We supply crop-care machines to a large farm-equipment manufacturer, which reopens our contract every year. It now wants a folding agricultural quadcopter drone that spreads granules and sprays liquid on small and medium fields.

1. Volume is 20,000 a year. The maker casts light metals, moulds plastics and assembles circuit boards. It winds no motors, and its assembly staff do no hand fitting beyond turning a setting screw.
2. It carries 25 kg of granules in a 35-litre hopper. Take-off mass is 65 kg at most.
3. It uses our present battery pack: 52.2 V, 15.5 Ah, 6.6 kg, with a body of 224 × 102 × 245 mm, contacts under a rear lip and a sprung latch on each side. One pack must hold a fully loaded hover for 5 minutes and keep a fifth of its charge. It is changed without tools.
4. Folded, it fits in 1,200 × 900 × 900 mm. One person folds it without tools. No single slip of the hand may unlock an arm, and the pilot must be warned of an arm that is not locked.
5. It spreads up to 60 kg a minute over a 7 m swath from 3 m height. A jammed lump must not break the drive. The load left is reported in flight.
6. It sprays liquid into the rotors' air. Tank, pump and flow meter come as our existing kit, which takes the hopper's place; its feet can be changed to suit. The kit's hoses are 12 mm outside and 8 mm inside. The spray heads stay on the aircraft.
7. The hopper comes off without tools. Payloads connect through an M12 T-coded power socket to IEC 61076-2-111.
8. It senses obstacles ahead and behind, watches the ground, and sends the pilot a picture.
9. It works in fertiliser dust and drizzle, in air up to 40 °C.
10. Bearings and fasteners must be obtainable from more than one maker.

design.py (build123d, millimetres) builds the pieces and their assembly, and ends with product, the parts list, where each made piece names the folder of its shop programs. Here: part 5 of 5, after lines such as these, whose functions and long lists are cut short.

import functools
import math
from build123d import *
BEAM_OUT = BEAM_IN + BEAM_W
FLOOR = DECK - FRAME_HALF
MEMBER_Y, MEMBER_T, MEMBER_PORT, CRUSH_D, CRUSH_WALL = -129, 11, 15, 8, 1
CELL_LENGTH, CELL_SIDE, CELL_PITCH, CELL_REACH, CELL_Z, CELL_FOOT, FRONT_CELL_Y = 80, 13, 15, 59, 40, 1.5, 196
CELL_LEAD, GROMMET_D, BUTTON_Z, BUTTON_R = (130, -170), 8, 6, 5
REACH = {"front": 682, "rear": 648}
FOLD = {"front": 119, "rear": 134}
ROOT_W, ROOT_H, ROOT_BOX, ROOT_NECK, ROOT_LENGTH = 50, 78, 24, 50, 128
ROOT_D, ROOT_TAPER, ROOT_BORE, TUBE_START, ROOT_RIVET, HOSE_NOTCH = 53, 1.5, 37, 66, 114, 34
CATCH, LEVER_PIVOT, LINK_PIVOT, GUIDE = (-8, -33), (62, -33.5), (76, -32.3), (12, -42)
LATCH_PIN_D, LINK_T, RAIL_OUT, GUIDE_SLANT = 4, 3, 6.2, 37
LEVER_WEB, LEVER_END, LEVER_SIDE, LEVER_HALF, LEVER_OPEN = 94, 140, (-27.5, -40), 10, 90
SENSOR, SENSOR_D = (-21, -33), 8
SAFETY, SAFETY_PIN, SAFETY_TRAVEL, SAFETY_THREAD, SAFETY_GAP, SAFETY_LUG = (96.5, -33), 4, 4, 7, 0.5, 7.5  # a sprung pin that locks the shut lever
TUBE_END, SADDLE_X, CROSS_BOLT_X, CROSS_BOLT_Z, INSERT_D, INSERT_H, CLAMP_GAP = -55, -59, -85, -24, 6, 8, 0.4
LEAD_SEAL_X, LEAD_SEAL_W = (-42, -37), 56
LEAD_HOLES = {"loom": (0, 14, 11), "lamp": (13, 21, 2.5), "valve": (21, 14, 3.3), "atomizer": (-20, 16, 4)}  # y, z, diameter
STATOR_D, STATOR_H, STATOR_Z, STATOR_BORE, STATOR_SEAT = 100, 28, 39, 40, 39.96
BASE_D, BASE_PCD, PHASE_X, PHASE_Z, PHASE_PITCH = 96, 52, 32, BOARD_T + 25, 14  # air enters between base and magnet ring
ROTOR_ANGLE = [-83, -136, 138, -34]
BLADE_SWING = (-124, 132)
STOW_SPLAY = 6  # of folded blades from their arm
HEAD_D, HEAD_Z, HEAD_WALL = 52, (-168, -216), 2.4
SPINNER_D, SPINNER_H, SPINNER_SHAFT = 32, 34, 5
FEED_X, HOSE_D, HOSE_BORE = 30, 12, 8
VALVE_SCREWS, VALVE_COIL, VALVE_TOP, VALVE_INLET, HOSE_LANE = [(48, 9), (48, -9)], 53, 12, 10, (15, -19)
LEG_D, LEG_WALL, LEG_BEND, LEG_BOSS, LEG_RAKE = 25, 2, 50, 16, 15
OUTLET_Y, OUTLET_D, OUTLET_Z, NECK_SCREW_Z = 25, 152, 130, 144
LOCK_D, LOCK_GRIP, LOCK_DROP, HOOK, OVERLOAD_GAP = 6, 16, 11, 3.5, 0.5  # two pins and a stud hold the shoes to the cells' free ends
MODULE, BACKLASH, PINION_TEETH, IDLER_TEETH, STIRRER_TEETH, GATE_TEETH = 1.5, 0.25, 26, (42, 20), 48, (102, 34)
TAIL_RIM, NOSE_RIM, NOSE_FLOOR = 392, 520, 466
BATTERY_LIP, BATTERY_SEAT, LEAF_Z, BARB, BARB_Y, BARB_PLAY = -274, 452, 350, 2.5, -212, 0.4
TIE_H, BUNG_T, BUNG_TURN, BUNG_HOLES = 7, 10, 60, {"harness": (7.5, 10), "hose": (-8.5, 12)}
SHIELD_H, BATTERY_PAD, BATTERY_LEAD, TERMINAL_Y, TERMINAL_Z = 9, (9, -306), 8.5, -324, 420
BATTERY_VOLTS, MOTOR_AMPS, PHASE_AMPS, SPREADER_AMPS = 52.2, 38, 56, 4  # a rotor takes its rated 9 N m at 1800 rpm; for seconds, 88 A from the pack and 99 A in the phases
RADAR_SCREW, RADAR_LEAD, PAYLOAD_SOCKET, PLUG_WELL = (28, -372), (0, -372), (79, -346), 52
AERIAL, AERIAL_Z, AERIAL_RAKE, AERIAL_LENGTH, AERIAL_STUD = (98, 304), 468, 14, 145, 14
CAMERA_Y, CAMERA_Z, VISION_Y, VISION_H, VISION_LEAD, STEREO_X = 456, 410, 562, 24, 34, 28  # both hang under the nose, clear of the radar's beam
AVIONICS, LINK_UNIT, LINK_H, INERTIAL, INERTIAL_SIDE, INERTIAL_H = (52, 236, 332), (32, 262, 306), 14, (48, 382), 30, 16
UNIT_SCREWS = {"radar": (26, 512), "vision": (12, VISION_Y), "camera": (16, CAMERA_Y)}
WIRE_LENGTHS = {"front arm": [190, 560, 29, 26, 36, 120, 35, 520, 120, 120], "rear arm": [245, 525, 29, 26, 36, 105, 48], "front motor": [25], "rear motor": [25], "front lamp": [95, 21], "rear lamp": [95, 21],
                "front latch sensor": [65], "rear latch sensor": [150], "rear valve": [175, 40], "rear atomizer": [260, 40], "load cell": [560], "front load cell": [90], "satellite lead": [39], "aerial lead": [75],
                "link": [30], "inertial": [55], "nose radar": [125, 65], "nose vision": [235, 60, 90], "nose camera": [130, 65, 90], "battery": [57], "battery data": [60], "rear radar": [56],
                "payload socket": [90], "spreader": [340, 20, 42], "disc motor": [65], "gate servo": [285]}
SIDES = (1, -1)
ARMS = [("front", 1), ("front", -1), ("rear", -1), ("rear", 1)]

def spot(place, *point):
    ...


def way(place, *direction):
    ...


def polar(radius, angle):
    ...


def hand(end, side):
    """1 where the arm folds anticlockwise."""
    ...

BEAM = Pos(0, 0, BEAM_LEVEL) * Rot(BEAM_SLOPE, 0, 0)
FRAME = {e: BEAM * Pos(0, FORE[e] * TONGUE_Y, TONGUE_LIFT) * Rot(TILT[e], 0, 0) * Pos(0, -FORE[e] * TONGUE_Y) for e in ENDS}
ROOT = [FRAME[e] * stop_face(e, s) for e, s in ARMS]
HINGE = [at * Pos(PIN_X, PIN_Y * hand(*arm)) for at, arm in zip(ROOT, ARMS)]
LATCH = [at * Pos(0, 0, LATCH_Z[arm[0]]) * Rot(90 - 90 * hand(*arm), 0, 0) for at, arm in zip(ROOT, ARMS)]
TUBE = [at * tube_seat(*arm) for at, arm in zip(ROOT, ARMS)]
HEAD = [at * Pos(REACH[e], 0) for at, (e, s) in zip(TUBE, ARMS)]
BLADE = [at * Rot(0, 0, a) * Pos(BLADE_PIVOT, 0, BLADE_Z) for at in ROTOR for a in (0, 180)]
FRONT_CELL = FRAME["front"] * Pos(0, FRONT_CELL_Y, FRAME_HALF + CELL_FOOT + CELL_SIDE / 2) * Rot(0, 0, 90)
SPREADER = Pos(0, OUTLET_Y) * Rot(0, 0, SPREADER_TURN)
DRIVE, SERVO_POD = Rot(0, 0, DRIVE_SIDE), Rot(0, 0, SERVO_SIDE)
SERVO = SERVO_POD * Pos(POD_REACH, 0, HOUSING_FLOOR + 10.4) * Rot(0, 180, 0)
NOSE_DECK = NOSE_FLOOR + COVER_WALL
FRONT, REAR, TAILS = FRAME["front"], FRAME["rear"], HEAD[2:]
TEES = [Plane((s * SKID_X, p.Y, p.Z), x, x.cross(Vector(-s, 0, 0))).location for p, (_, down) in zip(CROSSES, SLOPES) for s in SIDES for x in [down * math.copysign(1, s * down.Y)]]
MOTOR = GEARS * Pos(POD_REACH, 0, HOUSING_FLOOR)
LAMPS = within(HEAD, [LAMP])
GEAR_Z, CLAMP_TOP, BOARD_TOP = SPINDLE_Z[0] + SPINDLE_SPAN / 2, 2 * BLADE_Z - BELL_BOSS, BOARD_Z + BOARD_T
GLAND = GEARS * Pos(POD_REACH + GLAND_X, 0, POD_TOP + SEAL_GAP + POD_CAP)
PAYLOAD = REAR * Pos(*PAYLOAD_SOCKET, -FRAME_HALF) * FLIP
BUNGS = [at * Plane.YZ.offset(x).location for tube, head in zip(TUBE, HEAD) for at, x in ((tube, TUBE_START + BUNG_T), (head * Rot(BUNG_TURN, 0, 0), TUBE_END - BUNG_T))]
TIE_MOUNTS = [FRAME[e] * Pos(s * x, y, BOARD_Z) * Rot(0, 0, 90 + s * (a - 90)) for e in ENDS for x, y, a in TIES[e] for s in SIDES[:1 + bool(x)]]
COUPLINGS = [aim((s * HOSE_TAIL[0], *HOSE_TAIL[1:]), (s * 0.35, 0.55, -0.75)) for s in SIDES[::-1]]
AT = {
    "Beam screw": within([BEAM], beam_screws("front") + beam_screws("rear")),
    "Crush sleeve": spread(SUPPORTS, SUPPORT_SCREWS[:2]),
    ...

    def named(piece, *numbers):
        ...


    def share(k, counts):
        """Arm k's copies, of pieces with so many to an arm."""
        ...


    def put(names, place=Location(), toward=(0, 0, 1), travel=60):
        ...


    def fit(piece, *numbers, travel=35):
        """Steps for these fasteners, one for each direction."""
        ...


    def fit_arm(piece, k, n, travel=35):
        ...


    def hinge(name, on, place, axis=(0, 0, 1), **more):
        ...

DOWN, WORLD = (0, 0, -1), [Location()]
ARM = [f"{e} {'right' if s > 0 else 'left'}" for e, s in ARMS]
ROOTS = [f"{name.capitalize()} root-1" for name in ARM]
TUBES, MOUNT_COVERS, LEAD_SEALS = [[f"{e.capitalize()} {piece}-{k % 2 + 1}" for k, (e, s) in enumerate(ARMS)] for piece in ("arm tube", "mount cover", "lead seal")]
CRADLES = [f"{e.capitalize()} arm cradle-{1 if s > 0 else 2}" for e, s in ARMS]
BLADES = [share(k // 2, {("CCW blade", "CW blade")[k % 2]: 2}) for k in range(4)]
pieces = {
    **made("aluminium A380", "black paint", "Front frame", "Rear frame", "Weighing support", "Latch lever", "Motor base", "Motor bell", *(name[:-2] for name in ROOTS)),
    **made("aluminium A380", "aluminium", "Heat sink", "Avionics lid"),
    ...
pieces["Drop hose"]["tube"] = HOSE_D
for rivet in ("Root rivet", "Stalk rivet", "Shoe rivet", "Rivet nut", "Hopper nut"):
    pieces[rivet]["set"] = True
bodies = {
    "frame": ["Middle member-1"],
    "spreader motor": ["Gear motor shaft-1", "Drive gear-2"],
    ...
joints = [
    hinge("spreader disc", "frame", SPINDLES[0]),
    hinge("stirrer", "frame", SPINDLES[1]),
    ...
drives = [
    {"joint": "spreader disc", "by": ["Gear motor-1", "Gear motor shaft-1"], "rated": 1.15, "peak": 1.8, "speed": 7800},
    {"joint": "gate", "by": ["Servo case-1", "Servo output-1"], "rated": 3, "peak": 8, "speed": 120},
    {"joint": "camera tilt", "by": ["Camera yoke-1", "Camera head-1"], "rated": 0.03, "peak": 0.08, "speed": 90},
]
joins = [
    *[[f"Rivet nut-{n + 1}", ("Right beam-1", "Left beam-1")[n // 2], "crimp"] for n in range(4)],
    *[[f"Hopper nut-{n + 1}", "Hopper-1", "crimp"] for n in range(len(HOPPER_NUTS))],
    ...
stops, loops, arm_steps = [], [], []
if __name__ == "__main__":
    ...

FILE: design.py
    for k, (end, side) in enumerate(ARMS):
        n, name, head, frame = k + 1, ARM[k], HEAD[k], f"{end.capitalize()} frame-1"
        fold, rotor, lever, link, safety, spinner = (f"{name} {what}" for what in ("fold", "rotor", "latch", "latch link", "safety", "atomizer"))
        bodies[fold] = [ROOTS[k], TUBES[k], MOUNT_COVERS[k], LEAD_SEALS[k]] + share(k, {
            "Hinge washer": 1, "Safety plunger": 1, "Motor sleeve": 4, "Controller gasket": 1,
            "Hinge pin": 1, "Hinge nut": 1, "Tube bung": 2, "Guide pin": 1, "Root rivet": 2, "Motor mount": 1, "Mount screw": 6, "Mount insert": 1, "Tube sleeve": 1, "Cross bolt": 1, "Lamp lens": 1, "Lamp board": 1,
            "Lamp screw": 2, "Controller board": 1, "Heat sink": 1, "Thermal pad": 1, "Controller screw": 4, "Motor base": 1, "Motor washer": 4, "Motor screw": 4, "Stator": 1, "Motor bearing outer ring": 2, "Outer spacer": 1})
        bodies[rotor] = share(k, {"Motor bell": 1, "Magnet ring": 1, "Motor shaft": 1, "Motor bearing inner ring": 2, "Inner spacer": 1, "Shaft washer": 1, "Shaft screw": 1,
                                  "Lower clamp": 1, "Upper clamp": 1, "Clamp screw": 4, "Blade bolt": 2, "Blade nut": 2, "Blade sleeve": 2, "Ring pin": 2})
        bodies[lever], bodies[link], bodies[safety] = share(k, {"Latch lever": 1, "Lever pin": 2}), [f"Latch link-{n}"], [f"Safety pin-{n}"]
        stowed = lambda j: {f"{ARM[j]} blade 1": 90, f"{ARM[j]} blade 2": -90, f"{ARM[j]} rotor": 90 - ROTOR_ANGLE[j] + hand(*ARMS[j]) * STOW_SPLAY, f"{ARM[j]} safety": SAFETY_TRAVEL, f"{ARM[j]} latch": LEVER_OPEN}
        first = stowed(k) if end == "front" else {**stowed(k), **stowed(3 - k), f"{ARM[3 - k]} fold": FOLD["front"]}
        joints += [
            hinge(fold, "frame", HINGE[k], (0, 0, hand(end, side)), range=[0, FOLD[end]], after=first, holds_by=[f"Latch link-{n}", f"Latch catch-{n}"]),
            hinge(safety, fold, AT["Safety plunger"][k], type="slide", range=[0, SAFETY_TRAVEL], holds_by=[f"Safety pin-{n}", f"Safety plunger-{n}"]),
            hinge(lever, fold, LATCH[k] * Pos(*LEVER_PIVOT), DOWN, range=[0, LEVER_OPEN], after={safety: SAFETY_TRAVEL}, holds_by=[f"Safety pin-{n}", f"Latch lever-{n}"]),
            hinge(link, lever, LATCH[k] * Pos(*LINK_PIVOT)),
            hinge(rotor, fold, head * Pos(0, 0, STATOR_Z)),
        ]
        for b in (0, 1):
            washers = share(2 * k + b, {"Friction washer": 2})
            bodies[f"{name} blade {b + 1}"] = [BLADES[k][b], *washers]
            joints.append(hinge(f"{name} blade {b + 1}", rotor, BLADE[2 * k + b], range=sorted(a * (-1) ** k for a in BLADE_SWING), holds_by=[washers[1], f"Upper clamp-{n}"]))
        loops.append({"between": [link, fold], "type": "slot", "at": spot(LATCH[k], *GUIDE, 0), "axis": way(LATCH[k], 0, 0, 1), "along": way(LATCH[k], *polar(1, GUIDE_SLANT), 0)})
        stops += [{"joint": fold, "at": 0, "between": [ROOTS[k], frame]}, {"joint": fold, "at": FOLD[end], "between": [TUBES[k], CRADLES[k]]}, {"joint": lever, "at": 0, "between": [f"Latch lever-{n}", ROOTS[k]]}]
        drives.append({"joint": rotor, "by": [f"Stator-{n}", f"Magnet ring-{n}"], "rated": 9, "peak": 16, "speed": 14400})
        joins.append([f"Thermal pad-{n}", f"Heat sink-{n}", "glue"])  # it clings by its own tack until the screws squeeze it by a fifth
        joins += [[f"Controller gasket-{n}", f"Heat sink-{n}", "glue"], *([copy, f"Motor mount-{n}", "press"] for copy in [LEAD_SEALS[k], *share(k, {"Motor sleeve": 4})])]
        joins += [[TUBES[k], ROOTS[k], "glue"], [f"Mount insert-{n}", f"Motor mount-{n}", "press"], [f"Stator-{n}", f"Motor base-{n}", "glue"], [f"Magnet ring-{n}", f"Motor bell-{n}", "press"],
                  [f"Motor shaft-{n}", f"Motor bell-{n}", "press"], [f"Latch sensor-{n}", frame, "glue"], [f"Guide pin-{n}", ROOTS[k], "press"]]
        joins += [[copy, seat, "press"] for piece, seat in (("Hinge bush", frame), ("Tube bung", TUBES[k]), ("Lever pin", f"Latch lever-{n}"), ("Ring pin", f"Motor bell-{n}"),
                                                            ("Motor bearing inner ring", f"Motor shaft-{n}")) for copy in share(k, {piece: 2})]
        joins += [[race, f"Motor base-{n}", "glue"] for race in share(k, {"Motor bearing outer ring": 2})]
        joins += [[rivet, TUBES[k], "stake"] for rivet in share(k, {"Root rivet": 2})]

        cover = [put(MOUNT_COVERS[k], head, DOWN)]
        if end == "rear":
            t = k - 1
            bodies[fold] += share(t - 1, {"Stalk": 1, "Stalk rivet": 2, "Drop hose": 1, "Atomizer cap": 1, "Atomizer cap screw": 2, "Atomizer housing": 1, "Feed ring": 1, "Atomizer motor": 1,
                                          "Atomizer motor screw": 2, "Solenoid valve": 1, "Valve screw": 2})
            bodies[spinner] = share(t - 1, {"Atomizer shaft": 1, "Spray disc": 1, "Spray disc screw": 1})
            bodies[f"{name} hose end"] = [f"Hose coupling-{t}"]
            joints += [hinge(spinner, fold, head * Pos(0, 0, HEAD_Z[1])), hinge(f"{name} hose end", fold, COUPLINGS[t - 1], type="ball", slack=True)]  # the hose bends along its whole tail
            drives.append({"joint": spinner, "by": [f"Atomizer motor-{t}", f"Atomizer shaft-{t}"], "rated": 0.06, "peak": 0.15, "speed": 84000})
            joins.append([f"Feed ring-{t}", f"Atomizer housing-{t}", "weld"])  # ultrasonic, drawn without its melt rib
            joins += [[f"Drop hose-{t}", f"Solenoid valve-{t}", "press"], [f"Drop hose-{t}", f"Atomizer cap-{t}", "press"]]
            joins += [[rivet, f"Stalk-{t}", "stake"] for rivet in share(t - 1, {"Stalk rivet": 2})]
            cover = [
                {"group": f"{name} head", "steps": [
                    {"put": [f"Atomizer housing-{t}"]}, put([f"Atomizer motor-{t}", f"Atomizer shaft-{t}"], head, travel=70), *fit_arm("Atomizer motor screw", t - 1, 2), put(f"Feed ring-{t}", head, DOWN),
                    put(f"Spray disc-{t}", head, DOWN), *fit("Spray disc screw", t), put(f"Atomizer cap-{t}", head), *fit_arm("Atomizer cap screw", t - 1, 2)]},
                {"group": f"{name} sprayer", "steps": [
                    {"put": [MOUNT_COVERS[k]]}, put(f"Solenoid valve-{t}", head), *fit_arm("Valve screw", t - 1, 2), put([f"Stalk-{t}", f"Drop hose-{t}"], head, DOWN), put(f"@{name} head", head, DOWN),
                    *fit_arm("Stalk rivet", t - 1, 2)]},
                put(f"@{name} sprayer", head, DOWN)]
        bearing = lambda i: [f"Motor bearing {race} ring-{2 * k + i}" for race in ("outer", "inner")]
        arm_steps += [
            {"group": f"{name} bell", "steps": [{"put": [f"Motor bell-{n}"]}, put(f"Motor shaft-{n}", head), put(f"Magnet ring-{n}", head, DOWN), *fit_arm("Ring pin", k, 2)]},
            {"group": f"{name} motor", "steps": [
                {"put": [f"Motor base-{n}"]}, put(bearing(2), head, DOWN), put([f"Outer spacer-{n}", f"Inner spacer-{n}"], head, DOWN), put(bearing(1), head, DOWN), put(f"Stator-{n}", head),
                put(f"@{name} bell", head), *fit("Shaft washer", n), *fit("Shaft screw", n)]},
            {"group": f"{name} boom", "steps": [
                {"put": [TUBES[k]]}, put(ROOTS[k], head, (-1, 0, 0), 80), *fit_arm("Root rivet", k, 2)]},
            {"group": f"{name} drive", "steps": [
                {"put": [f"Motor mount-{n}"]}, *fit("Mount insert", n), *fit_arm("Motor sleeve", k, 4), put(f"@{name} motor", head), *fit_arm("Motor washer", k, 4), *fit_arm("Motor screw", k, 4), put(f"Lamp board-{n}", LAMPS[k]),
                put(f"Lamp lens-{n}", LAMPS[k]), *fit_arm("Lamp screw", k, 2), put(LEAD_SEALS[k], head, DOWN), put(f"Controller board-{n}", head, DOWN)]},
            {"group": f"{name} sink", "steps": [{"put": [f"Heat sink-{n}"]}, put([f"Thermal pad-{n}", f"Controller gasket-{n}"], head)]},
            put(f"@{name} boom", ROOT[k], (1, 0, 0)), *fit("Hinge pin", n, travel=90), *fit("Hinge washer", n, travel=15), *fit("Hinge nut", n, travel=15),
            {"put": [f"Latch link-{n}"], "path": [way(LATCH[k], *move) for move in ((0, -2, 0), (22, 0, 0), (40, -25, 0))]}, *fit("Guide pin", n), *fit("Latch catch", n), *fit("Catch screw", n),
            put(f"Latch lever-{n}", LATCH[k], (0, -1, 0), 30), *fit_arm("Lever pin", k, 2), put([f"Safety plunger-{n}", f"Safety pin-{n}"], AT["Safety plunger"][k], travel=20),
            put(f"Tube bung-{2 * k + 1}", head, (1, 0, 0), REACH[end]), put(f"Tube bung-{2 * k + 2}", head, (1, 0, 0)), put(f"@{name} drive", head), put(f"@{name} sink", head, DOWN),
            *fit_arm("Controller screw", k, 4), *cover, put(f"Tube sleeve-{n}", head, DOWN), *fit("Cross bolt", n, travel=60), *fit_arm("Mount screw", k, 6)]

    def propeller(k):
        washers = lambda b: [put(washer, HEAD[k], (0, 0, -s)) for washer, s in zip(share(2 * k + b, {"Friction washer": 2}), SIDES)]
        return [*({"group": f"{ARM[k]} blade {b + 1}", "steps": [{"put": [BLADES[k][b]]}, put(f"Blade sleeve-{2 * k + b + 1}", HEAD[k]), *washers(b)]} for b in (0, 1)),
                {"group": f"{ARM[k]} propeller", "steps": [{"put": [f"Lower clamp-{k + 1}"]}, *(put(f"@{ARM[k]} blade {b}", HEAD[k]) for b in (1, 2)),
                                                           put(f"Upper clamp-{k + 1}", HEAD[k]), *fit_arm("Blade bolt", k, 2), *fit_arm("Blade nut", k, 2)]},
                put(f"@{ARM[k]} propeller", HEAD[k]), *fit_arm("Clamp screw", k, 4)]

    def spindle_steps(k):
        rings = lambda i: [f"Spindle bearing {race} ring-{2 * k + i}" for race in ("outer", "inner")]
        return [put(rings(1), toward=DOWN), put(f"Spindle spacer-{k + 1}"), put(rings(2)), put(f"Spindle-{k + 1}")]

    def sideways(*names):
        return [put(name, toward=(s, 0, 0)) for name, s in zip(names, SIDES)]

    order = [
        {"put": ["Rear frame-1"]}, put(["Right beam-1", "Left beam-1"], BEAM, (0, 1, 0), 120), put("Front frame-1", BEAM, (0, 1, 0), 130), *fit("Beam screw"), *fit("Rivet nut"),
        put("Middle member-1", BEAM), *fit("Crush sleeve"), *sideways(*named("Weighing support", 1, 2)), *fit("Member screw", travel=60),
        put(named("Side load cell", 1, 2), BEAM), put("Front load cell-1", FRONT), *fit("Cell screw"),
        *sideways(*([f"Front arm cradle-{n}", f"Rear arm cradle-{n}"] for n in (1, 2))), *fit("Cradle screw"), *fit("Hinge bush"), *fit("Latch sensor"),
        *[step for k, name in enumerate(("Right hoop-1", "Left hoop-1")) for step in (
            {"group": name[:-2], "steps": [{"put": [name]}, {"put": share(k, {"Foot sleeve": 2}), "along": name}]}, put(f"@{name[:-2]}", Rot(LEG_RAKE, 0, 0), DOWN))],
        *fit("Leg bolt", travel=45), *fit("Leg nut", travel=15),
        *[step for c in (0, 1) for step in (put(named("Tee half", 4 * c + 2, 4 * c + 4), TEES[2 * c], DOWN, 30), put(f"Cross tube-{c + 1}", TEES[2 * c], travel=30),
                                            put(named("Tee half", 4 * c + 1, 4 * c + 3), TEES[2 * c], travel=30))],
        *fit("Tee screw"), *fit("Tee nut"),
        *fit("Grommet", 1, 2), *fit("Tie mount"), *fit("Tie screw"),
        put("Payload socket-1", PAYLOAD), *fit("Panel nut", 1),
        {"group": "power", "steps": [{"put": ["Power board-1"]}, put("Battery socket-1", REAR)]},  # soldered on the bench, from below
        put("@power", REAR), *fit("Power board screw", travel=70), put(named("Battery guide", 1, 2), REAR), *fit("Dock screw"),
        {"group": "avionics", "steps": [{"put": ["Avionics lid-1"]}, put("Link unit-1", FRONT), *fit("Link screw")]},
        put(["Flight board-1", "Inertial unit-1"], FRONT), *fit("Inertial screw"), put("Avionics gasket-1", FRONT), put("@avionics", FRONT), *fit("Flight board screw"), *fit("Satellite antenna"), *fit("Link aerial"),
        *arm_steps,
        put("Tail tray-1", toward=(0, -0.8, -0.6), travel=200), {"put": ["Rear radar-1"], "path": [way(REAR, 0, 0, -3.5), (0, 0, -60)]}, *fit("Radar screw"),
        {"group": "nose", "steps": [{"put": ["Nose tray-1"]}, put("Front radar-1"), put("Vision unit-1", toward=DOWN), put(["Camera yoke-1", "Camera head-1"], toward=DOWN), *fit("Sensor screw")]},
        put("@nose", toward=(0, 0.3, -0.95)), *fit("Tray screw"),
        put(named("Front corner plate", 1, 2), FRONT), put(named("Rear corner plate", 1, 2), REAR), *fit("Plate screw"), put(["Tail cover-1", "Nose cover-1"], travel=110), *fit("Cover screw", travel=80),
        {"group": "hopper", "steps": [{"put": ["Hopper-1"]}, *fit("Hopper nut"), put(named("Hopper shoe", 1, 2, 3), toward=DOWN), *fit("Shoe rivet"), put("Lid rim-1"), *fit("Rim screw"), put("Lid gasket-1"), put("Lid-1"), *fit("Lid pin", travel=20),
                                      put(["Lid catch washer-1", "Lid catch washer-2"], toward=(0, -1, 0)), put("Lid catch-1", toward=(0, -1, 0)), *fit("Lid catch pin", travel=20)]},
        {"put": ["@hopper"], "path": [(0, HOOK, 0), (0, 0, 420)]}, *fit("Hopper pin"),
        {"group": "gear case", "steps": [{"put": ["Gear case-1"]}, put("Idler pin-1"), *spindle_steps(0), put("Drive gear-1"), *fit("Spindle washer", 2), *fit("Spindle screw", 2), put("Idler gear-1"), put("Idler washer-1")]},
        {"group": "spreader", "steps": [
            {"put": ["Spreader housing-1"]}, *fit("Grommet", 3, 4, travel=15), put(["Gear motor-1", "Gear motor shaft-1"], travel=90), *fit("Gear motor screw"),
            put("Gate-1", toward=DOWN), put("Gate deck-1", toward=DOWN), *spindle_steps(1),
            *(put(name, toward=DOWN) for name in ("Clutch hub-1", "Stirrer gear-1", "Clutch spring-1")), *fit("Clutch washer"), put("Stirrer-1", travel=80),
            *fit("Spindle washer", 3), *fit("Spindle screw", 3, 4),
            put("Drive gear-2", toward=DOWN), put(["Servo case-1", "Servo output-1"], travel=70), *fit("Servo screw"), put("Gate pinion-1", toward=DOWN), *fit("Pinion washer"), *fit("Pinion screw"),
            put("Spreader board-1"), *fit("Spreader board screw"), put("@gear case", toward=DOWN), put("Guard-1", toward=DOWN), *fit("Case screw", travel=50),
            put("Spreader disc-1", toward=DOWN), *fit("Spindle washer", 1), *fit("Spindle screw", 1),
            {"group": "drive cap", "steps": [{"put": ["Drive cap-1"]}, put("Cable gland-1"), *fit("Panel nut", 2)]}, put(["Drive gasket-1", "Servo gasket-1"]), put("@drive cap"), put("Servo cap-1"), *fit("Pod screw")]},
        put("@spreader", toward=DOWN, travel=110), *fit("Neck screw", travel=15),
        *[step for k in range(4) for step in propeller(k)],
        *[put(f"Hose coupling-{n + 1}", at, travel=20) for n, at in enumerate(COUPLINGS)],
        {**put(["Battery-1", "Right battery latch-1", "Left battery latch-1"], travel=260), "aside": {"Right battery latch-1": [-BARB, 0, 0], "Left battery latch-1": [BARB, 0, 0]}},
    ]

    def flight(turns, **moves):
        """Diagonal rotors turn the same way."""
        return {**{f"{name} rotor": 360 * turns * (-1) ** k for k, name in enumerate(ARM)}, **{name.replace("_", " "): value for name, value in moves.items()}}


    def hose(k):
        """From the valve through the arm to its plug, which hangs free while the spreader is fitted."""
        body, h, (lane, level), plug = f"{ARM[k]} fold", hand(*ARMS[k]), HOSE_LANE, COUPLINGS[k - 2]
        low = BUNG_HOLES["hose"][0]
        points = [(HEAD[k], (VALVE_INLET + 12, lane, level), (-1, 0, 0)), (HEAD[k], (-30, lane, level), (-1, 0, 0)), (BUNGS[2 * k + 1], (0, low, BUNG_T / 2), DOWN),
                  (BUNGS[2 * k + 1], (0, low, -BUNG_T / 2), DOWN), (HEAD[k], (CROSS_BOLT_X - 2, 10.2, -4.5), (-1, 0, 0)), (TUBE[k], (TUBE_START + BUNG_T / 2, 0, low), (-1, 0, 0)), (ROOT[k], (22, -10.5 * h, 6 - ROOT_H / 2), (-0.2, 0, -1))]
        return {"d": HOSE_D, "finish": "white rubber", "through": [[body, spot(at, *p), way(at, *along)] for at, p, along in points] + [[f"{ARM[k]} hose end", plug.position, way(plug, 0, 0, 1)]]}

    hoses = [hose(2), hose(3)]

    # Supply rails
    #   52.2 V, 130 A in loaded hover, 152 A at rated torque, 350 A for seconds: battery (its button switches it, its protection limits it), socket, power board, an XT90 to each controller
    #   52.2 V, fused 2 A: power board to flight board; fused 6.3 A: power board, M12 socket, spreader board; fused 3 A: rear controllers to atomizers
    #   12 V, 1 A each: power board (rear radar, rear latch sensors), flight board three times (front radar; vision unit, camera, front latch sensors; link unit), each controller (lamp, valve)
    #   5 V: spreader board (gate servo, 1.9 A stalled), flight board (inertial unit); 3.3 V: flight board (load cells)
    # Each stator hangs on its controller's bridge, whose shunts limit the current and whose thermistor derates it
    # Three CAN buses, each on a twisted pair: the four controllers alone, with a throttle pulse to each as a second way; radars, cameras and battery; the spreader alone
    # Camera and vision unit send their pictures by single-pair Ethernet to the link unit, which also brings the pilot's commands
    # Plugs outside the sealed boxes are packed with dielectric grease
    harnesses = []
    POWER, FLIGHT, FEEDER = "Power board-1", "Flight board-1", "Spreader board-1"
    MOTOR_BUS, SENSOR_BUS, LOAD_BUS = [((f"{name}_H", "yellow"), (f"{name}_L", "green")) for name in ("MOTOR", "SENSOR", "LOAD")]

    def plug(board_copy, number, **more):
        return {"board": board_copy, "ref": f"J{number}", **more}

    def lead(copy, place, point, out, row, by="lead", **more):
        return {"on": copy, "by": by, "at": spot(place, *point), "out": way(place, *out), "row": way(place, *row), **more}

    def tie(n, lift=5.5, across=0):
        return {"tie": f"Tie mount-{n}", "at": spot(TIE_MOUNTS[n - 1], 0, across, TIE_H + lift), "along": way(TIE_MOUNTS[n - 1], 1, 0, 0)}

    def bung(n):
        return {"by": f"Tube bung-{n}", "at": spot(BUNGS[n - 1], 0, BUNG_HOLES["harness"][0], 0), "along": way(BUNGS[n - 1], 0, 0, 1)}

    def led(place, side, *points):
        return [spot(place, side * x, y, z) for x, y, z in points]

    def strands(a, b, size, amps, *nets):
        """Wires (net, colour) that join like pins."""
        return [[net, f"{a}.{pin}", f"{b}.{pin}", f"{size} {colour}", amps if colour in ("red", "black") else 0.05] for pin, (net, colour) in enumerate(nets, 1) if net]

    def fed(rail, *signals):
        return [(rail, "red"), ("GND", "black"), *signals]

    def pair(a, pin_a, b, pin_b, nets):
        """A twisted pair, from two neighbouring pins to two others."""
        return {"kind": "2x0.14 twisted pair", "d": 2.2, "from": a, "to": b, "cores": [[net, str(pin_a + i), str(pin_b + i), colour, 0.05] for i, (net, colour) in enumerate(nets)]}

    def sealed(k, name, along=(1, 0, 0)):
        y, z, _ = LEAD_HOLES[name]
        return {"by": LEAD_SEALS[k], "at": spot(HEAD[k], sum(LEAD_SEAL_X) / 2, y, z), "along": way(HEAD[k], *along), "after": f"Controller board-{k + 1}"}

    def jacketed(kind, d, amps, *nets, to="board"):
        cores = [[net, str(pin), str(pin), colour, amps if colour in ("red", "black") else 0.01] for pin, (net, colour) in enumerate(nets, 1)]
        return [{"kind": kind, "d": d, "from": "unit", "to": to, **({"cores": cores} if nets else {})}]

    def harness(name, ends, runs, covers=(), **more):
        """runs: start, points on the way, end. covers: by a run's start. Right and left are cut alike."""
        lengths = WIRE_LENGTHS[" ".join(word for word in name.lower().split() if word not in ("right", "left"))]
        cut = [[run[0], length, *run[1:]] for run, length in zip(runs, lengths)]
        harnesses.append({"name": name, "ends": ends, "runs": [{"via": via, "cover": covers[via[0]]} if via[0] in covers else via for via in cut], **more})

    def spur(name, after, unit_end, board_end, points, *wires, **more):
        """One run from a unit to its board."""
        harness(name, {"unit": unit_end, "board": board_end}, [["unit", *points, "board"]], after=after, **({"wires": strands("unit", "board", *wires)} if wires else {}), **more)

    for k, (end, side) in enumerate(ARMS):
        n, name, head, esc = k + 1, ARM[k].capitalize(), HEAD[k], f"Controller board-{k + 1}"
        fitted = f"@{ARM[k]} drive"  # all leads meet the controller on the bench, before it goes into its box; the loom is drawn through the arm plugs first
        ends = {"supply": plug(POWER, k + 2, keyed="alike, any socket will do", after=fitted), "bridge": plug(esc, 1, out=way(head, -0.6, 0, 0.8)), "node": plug(esc, 3),
                "bus": plug(*((FLIGHT, k + 2) if end == "front" else (POWER, k + 5)), keyed="too short for the other side", after=fitted)}
        holds = {"deck": tie((1, 2, 7, 6)[k]), "root": bung(2 * k + 1), "tip": bung(2 * k + 2)}
        loop = [(100, 232, 0), (96, 252, 8), (118, 262, 8), (144, 276, 5)] if end == "front" else [(134, -280, 8), (139, -240, 12), (152, -226, 12), (170, -243, 10), (196, -265, 8)]
        reach = [(70, 240, 4), (105, 208, 8), (128, 203, 2)] if end == "front" else [(48, -342, 4), (95, -328, 4)]
        runs = [["deck", *led(FRAME[end], side, *loop), "root"], ["root", *led(head, 1, (-140, -10, 4), (CROSS_BOLT_X, -10, 4)), "tip"],
                ["tip", "seal"], ["seal", "bridge"], ["seal", *led(head, 1, (-30, -12, 22)), "node"],
                ["bus", *led(FRAME[end], side, *reach), "deck"]]
        wires = strands("supply", "bridge", "6 mm2 silicone", MOTOR_AMPS + 2, ("GND", "black"), ("VBAT", "red"))
        cables = [pair("bus", 1, "node", 1, MOTOR_BUS), pair("bus", 3, "node", 3, ((f"PULSE{n}>PULSE", "white"), ("GND", "black")))]
        if end == "front":
            holds["tail"] = tie(k + 4)
            runs += [["supply", "tail"], ["tail", *led(REAR, side, (131, -268, -12), (137, -240, -9), (137, -216, -2)), *led(BEAM, side, (131, -192, 2), (128, -165, 0), (128, -129, 0), (128, 150, 0), (131, 190, 5)), "deck"]]
        else:
            runs.append(["supply", "deck"])
        if k == 0:
            ends.update(aft=plug(POWER, 9, after=fitted), fore=plug(FLIGHT, 1, after=fitted))
            runs += [["aft", *led(REAR, 1, (24, -326, 6), (85, -306, 4)), "tail"], ["fore", *led(FRONT, 1, (62, 224, 6), (100, 206, 10), (128, 203, 4)), "deck"]]
            wires += strands("aft", "fore", "AWG26", 0.8, *fed("VLINK", ("LATCH3", "white"), ("LATCH4", "blue"), ("PULSE3", "orange"), ("PULSE4", "violet")))
            cables += [pair("aft", pin, "fore", pin, bus) for pin, bus in ((7, MOTOR_BUS), (9, SENSOR_BUS), (11, LOAD_BUS))]
        holds = {**{at: {**hold, "after": fitted} for at, hold in holds.items()}, "seal": sealed(k, "loom", (1, 0.1, 0.3))}
        harness(f"{name} arm", ends, runs, dict.fromkeys(("deck", "root", "tail"), "braid"), after=LEAD_SEALS[k], holds=holds, wires=wires, cables=cables)

        harness(f"{name} motor", {"unit": lead(f"Stator-{n}", head, (PHASE_X, 0, PHASE_Z), DOWN, (0, 1, 0), pitch=PHASE_PITCH), "board": plug(esc, 2)}, [["unit", "board"]], after=esc,
                wires=strands("unit", "board", "10 mm2 silicone", PHASE_AMPS, *((phase, "black") for phase in "UVW")))
        harness(f"{name} lamp", {"unit": plug(f"Lamp board-{n}", 1, out=way(LAMPS[k], *DOWN), after=f"Lamp board-{n}"), "board": plug(esc, 4)}, [["unit", *led(head, 1, (-98, 3, 38), (CROSS_BOLT_X, 9, 32), (-70, 2, 25), (-55, 2, 24)), "seal"], ["seal", "board"]],
                {"unit": "sleeve"}, after=LEAD_SEALS[k], holds={"seal": sealed(k, "lamp")}, wires=[["+12V", "unit.1", "board.1", "AWG26 red", 0.06], ["LAMP", "unit.2", "board.3", "AWG26 black", 0.06]])
        spur(f"{name} latch sensor", "@avionics", lead(f"Latch sensor-{n}", AT["Latch sensor"][k], (-side * SENSOR_D / 2, 0, 8), (-side, 0, 0), (0, 1, 0)),
             plug(*((FLIGHT, k + 7) if end == "front" else (POWER, k + 10)), keyed="too short for the other side"),
             led(FRAME[end], side, *([(72, 285, 2)] if end == "front" else [(135, -292, 6), (100, -322, 8), (58, -354, 4)])), "AWG28", 0.02, *fed("+12VB" if end == "front" else "+12V", (f"LATCH{n}", "white")))
        if end == "rear":
            harness(f"{name} valve", {"unit": lead(f"Solenoid valve-{k - 1}", head, (VALVE_COIL, 11, 4), (0, 1, 0), (0, 0, 1), "JST PH 2"), "board": plug(esc, 5)},
                    [["unit", *led(head, 1, (56, 28, 4), (44, 47, 4), (22, 57, 4), (-24, 57, 4), (-47, 40, 8), (-50, 26, 13)), "seal"], ["seal", *led(head, 1, (-30, 26, 20)), "board"]],
                    {"unit": "sleeve"}, after=LEAD_SEALS[k], holds={"seal": sealed(k, "valve")}, wires=strands("unit", "board", "AWG24", 0.25, ("+12V", "red"), ("VALVE", "black")))
            harness(f"{name} atomizer", {"unit": lead(f"Atomizer motor-{k - 1}", head, (0, 0, HEAD_Z[1] + HEAD_WALL + SPINNER_H), (0, 0, 1), (1, 0, 0)), "board": plug(esc, 6, fitted_in_place=True)},
                    [["unit", *led(head, 1, (3, 0, -147), (3, 0, -42), (-4, -4, -20), (-36, -15, -18), (-51, -23, -4), (-50, -22, 12)), "seal"], ["seal", *led(head, 1, (-29, -24, 21)), "board"]],
                    {"unit": "sleeve"}, after=LEAD_SEALS[k], holds={"seal": sealed(k, "atomizer")}, wires=strands("unit", "board", "AWG22 silicone", 1.9, *fed("VAUX", ("SPIN", "white"))))

    COAX_EXIT = way(FRONT, 0, 1, 0)
    LINK_Z = BOARD_TOP + SHIELD_H + LINK_H / 2
    LINK_PORT = lambda x, y, out, by, **more: lead("Link unit-1", FRONT, (x, y, LINK_Z), out, (out[1], out[0], 0), by, **more)
    CELL_CORES = lambda i: jacketed("4x0.08 cable", 3, 0.01, *fed("+3V3", (f"PLUS{i}", "green"), (f"MINUS{i}", "white")))
    for i, (name, side) in enumerate((("Right", 1), ("Left", -1))):
        spur(f"{name} load cell", "@avionics", lead(f"Side load cell-{i + 1}", BEAM, (side * (BEAM_OUT - CELL_SIDE / 2), MEMBER_Y + CELL_REACH + 7 - CELL_LENGTH, CELL_Z + 3), (0, -1, 0), (1, 0, 0)),
             plug(FLIGHT, i + 9, fitted_in_place=True, keyed="too short for the other side"),
             led(BEAM, side, (*CELL_LEAD, 30), (128, -162, 10), (124, -129, 9), (123, 0, 20), (128, 186, 18)) + led(FRONT, side, (118, 210, 18), (45, 220, 14)), cables=CELL_CORES(i))
        spur(f"{name} satellite lead", f"Link aerial-{i + 1}", lead(f"Satellite antenna-{i + 1}", AT["Satellite antenna"][i], (-side * 4.8, 0, 12), (-side, 0, 0), (0, 1, 0)),
             plug(FLIGHT, i + 12, exit=COAX_EXIT, keyed="by length"), [], cables=jacketed("coax", 1.13, 0))
        spur(f"{name} aerial lead", f"Link aerial-{i + 1}", lead(f"Link aerial-{i + 1}", AT["Link aerial"][i], (0, 0, -AERIAL_STUD), DOWN, (1, 0, 0)),
             LINK_PORT(side * LINK_UNIT[0], LINK_UNIT[2] - 8, (side, 0, 0), "SMA", keyed="by length"), led(FRONT, side, (86, 301, 0)), cables=jacketed("coax", 1.13, 0))
    spur("Front load cell", "@avionics", lead("Front load cell-1", FRONT_CELL, (CELL_SIDE / 2, -42, 0), (1, 0, 0), (0, 1, 0)), plug(FLIGHT, 11, keyed="by length"),
         led(FRONT, 1, (28, 222, 32), (4, 228, 18)), cables=CELL_CORES(2))
    spur("Link", "@avionics", LINK_PORT(-LINK_UNIT[0], LINK_UNIT[1] + 9, (-1, 0, 0), "JST GH 4"), plug(FLIGHT, 14, keyed="by length"), [], "AWG26", 0.7, *fed("+12VC", ("LINK_TX", "white"), ("LINK_RX", "blue")))
    spur("Inertial", "@avionics", lead("Inertial unit-1", FRONT, (INERTIAL[0], INERTIAL[1] - INERTIAL_SIDE / 2, FLOOR + INERTIAL_H - 4), (0, -1, 0), (1, 0, 0)), plug(FLIGHT, 15),
         led(FRONT, 1, (38, 348, 4)), "AWG28", 0.1, *fed("+5V", ("IMU_TX", "white"), ("IMU_RX", "blue")))

    NOSE_UNITS = [("radar", "+12V", 0.85, lead("Front radar-1", WORLD[0], (0, UNIT_SCREWS["radar"][1] - 14, NOSE_DECK + 45), (0, -1, 0), (1, 0, 0), "JST GH 4"), []),
                  ("vision", "+12VB", 0.42, lead("Vision unit-1", WORLD[0], (VISION_LEAD, VISION_Y, NOSE_FLOOR), (0, 0, 1), (1, 0, 0)), [(44, 552, 486), (52, 520, 492), (46, 480, 505)]),
                  ("camera", "+12VB", 0.25, lead("Camera yoke-1", WORLD[0], (0, CAMERA_Y, NOSE_FLOOR), (0, 0, 1), (1, 0, 0)), [(0, 450, 510)])]
    VIDEO = {"vision": 9, "camera": -9}
    for i, (name, rail, amps, at, points) in enumerate(NOSE_UNITS):
        ends = {"unit": at, "board": plug(FLIGHT, i + 4, fitted_in_place=name in VIDEO)}
        runs, cables = [["unit", *points, spot(FRONT, VIDEO.get(name, 0) / 2, 415, -6), "deck"], ["deck", "board"]], [pair("unit", 3, "board", 3, SENSOR_BUS)]
        if name in VIDEO:
            ends["video"] = LINK_PORT(VIDEO[name], LINK_UNIT[2], (0, 1, 0), "JST GH 2", fitted_in_place=True, keyed="alike, either socket will do")
            runs.append(["deck", spot(FRONT, VIDEO[name], 345, 8), "video"])
            cables.append(pair("unit", 5, "video", 1, ((f"{name.upper()}_P", "orange"), (f"{name.upper()}_N", "white"))))
        harness(f"Nose {name}", ends, runs, {"unit": "tape"}, after="@nose", holds={"deck": tie(3, 2.5, -VIDEO.get(name, 0) / 2)}, wires=strands("unit", "board", "AWG26", amps, *fed(rail)), cables=cables)

    DOCK = lambda y, **more: lead("Battery socket-1", WORLD[0], (0, TERMINAL_Y + y, TERMINAL_Z), DOWN, (1, 0, 0), **more)
    spur("Battery", "Battery socket-1", DOCK(22, pitch=18), plug(POWER, 1), [], "AWG2 silicone", 4 * MOTOR_AMPS + SPREADER_AMPS + 1, ("GND", "black"), ("VBAT", "red"))
    spur("Battery data", "@power", DOCK(3), plug(POWER, 6), [], "AWG26", 0.05, *SENSOR_BUS, ("", ""), ("", ""), ("GND", "black"))
    spur("Rear radar", "Rear radar-1", lead("Rear radar-1", REAR, (*RADAR_LEAD, FLOOR + 2), (0, 0, 1), (1, 0, 0)), plug(POWER, 10, keyed="by length"), led(REAR, 1, (-10, -367, 4)), "AWG26", 0.35, *fed("+12V", *SENSOR_BUS))
    PAYLOAD_PINS = [("VLOAD", "red"), LOAD_BUS[0], ("GND", "black"), LOAD_BUS[1]]
    spur("Payload socket", "@power", lead("Payload socket-1", PAYLOAD, (0, 0, -7), DOWN, (1, 0, 0)), plug(POWER, 11, fitted_in_place=True), led(REAR, 1, (70, -348, 8), (38, -360, 10)), "AWG20", SPREADER_AMPS, *PAYLOAD_PINS)
    harness("Spreader", {"unit": lead("Payload socket-1", PAYLOAD, (0, 0, 12), (0, 0, 1), (1, 0, 0), "M12 power 4", after="@spreader"), "board": plug(FEEDER, 1, fitted_in_place=True),
                         "jacket": {"by": "strip", "at": spot(GLAND, 0, 0, -8), "along": DOWN}},
            [["unit", (76, -300, 232), (72, -240, 212), (66, -110, 204), "gland"], ["gland", "jacket"], ["jacket", "board"]], after="Spreader board-1",
            holds={"gland": {"by": "Cable gland-1", "at": spot(GLAND, 0, 0, 12), "along": [0, 0, 1]}}, wires=strands("jacket", "board", "AWG20", SPREADER_AMPS, *PAYLOAD_PINS),
            cables=jacketed("4x0.5 twisted-pair cable", 5.7, SPREADER_AMPS, *PAYLOAD_PINS, to="jacket"))
    spur("Disc motor", "Spreader board-1", lead("Gear motor-1", MOTOR, (*polar(20, -45), 16), (*polar(1, -45), 0), (1, 1, 0)), plug(FEEDER, 2),
         led(MOTOR, 1, (20, -22, 27), (22, -12, 53)), "AWG20", SPREADER_AMPS - 0.2, *fed("VLOAD", ("SPEED", "white")))
    spur("Gate servo", "Spreader board-1", lead("Servo case-1", SPREADER * SERVO, (10.1, 0, -22), (1, 0, 0), (0, 1, 0)), plug(FEEDER, 3, fitted_in_place=True),
         led(SPREADER * SERVO_POD, 1, (90, -10, 128)) + [spot(at, 0, 0, s * z) for at, s in zip(AT["Grommet"][:1:-1], SIDES) for z in (-8, 6)], "AWG24", 0.7, *fed("+5V", ("GATE", "white")), covers={"unit": "sleeve"})
    product = {
        "name": "Folding agricultural quadcopter with spreader and atomizers",
        "yearly": 20000,
        "pieces": pieces,
        "bodies": bodies,
        "joins": joins,
        "joints": joints,
        "loops": loops,
        "stops": stops,
        "couples": [
            {"follows": "idler", "drive": "spreader disc", "ratio": -PINION_TEETH / IDLER_TEETH[0], "between": ["Idler gear-1", "Drive gear-1"]},
            {"follows": "spreader motor", "drive": "idler", "ratio": -IDLER_TEETH[0] / PINION_TEETH, "between": ["Drive gear-2", "Idler gear-1"]},
            {"follows": "stirrer", "drive": "idler", "ratio": -IDLER_TEETH[1] / STIRRER_TEETH, "between": ["Stirrer gear-1", "Idler gear-1"]},
            {"follows": "gate servo", "drive": "gate", "ratio": -GATE_TEETH[0] / GATE_TEETH[1], "between": ["Gate pinion-1", "Gate-1"]},
        ],
        "bends": [[cradle_copy, tube] for cradle_copy, tube in zip(CRADLES, TUBES)],
        "drives": drives,
        "tools": [{"on": "Hopper-1", "at": [0, OUTLET_Y, 450], "payload_kg": 25}],
        "carries": [{"on": ["Hopper-1"], "newtons": 245}],
        "balances": True,
        "cables": hoses,
        "harnesses": harnesses,
        "order": order,
        "show": [
            {"move": flight(1, gate=90, camera_tilt=70), "seconds": 1.2},
            {"move": flight(3, gate=0, spreader_disc=720), "seconds": 1.6, "steady": True},
            {"move": flight(5, spreader_disc=1440, camera_tilt=0), "seconds": 1.6, "steady": True},
            {"move": flight(7, gate=90, rear_left_atomizer=1080, rear_right_atomizer=-1080), "seconds": 1.6, "steady": True},
        ],
        "spec": {"grams": 33000, "volts": BATTERY_VOLTS,  # 32 kg with battery, and 1 kg more with the spreader
                 "flows": [{"of": "water", "bar": 0.5, "in": spot(at, VALVE_INLET + 2, *HOSE_LANE), "out": spot(at, 8, 0, HEAD_Z[1] - 4), "bore": 4} for at in TAILS]},
    }
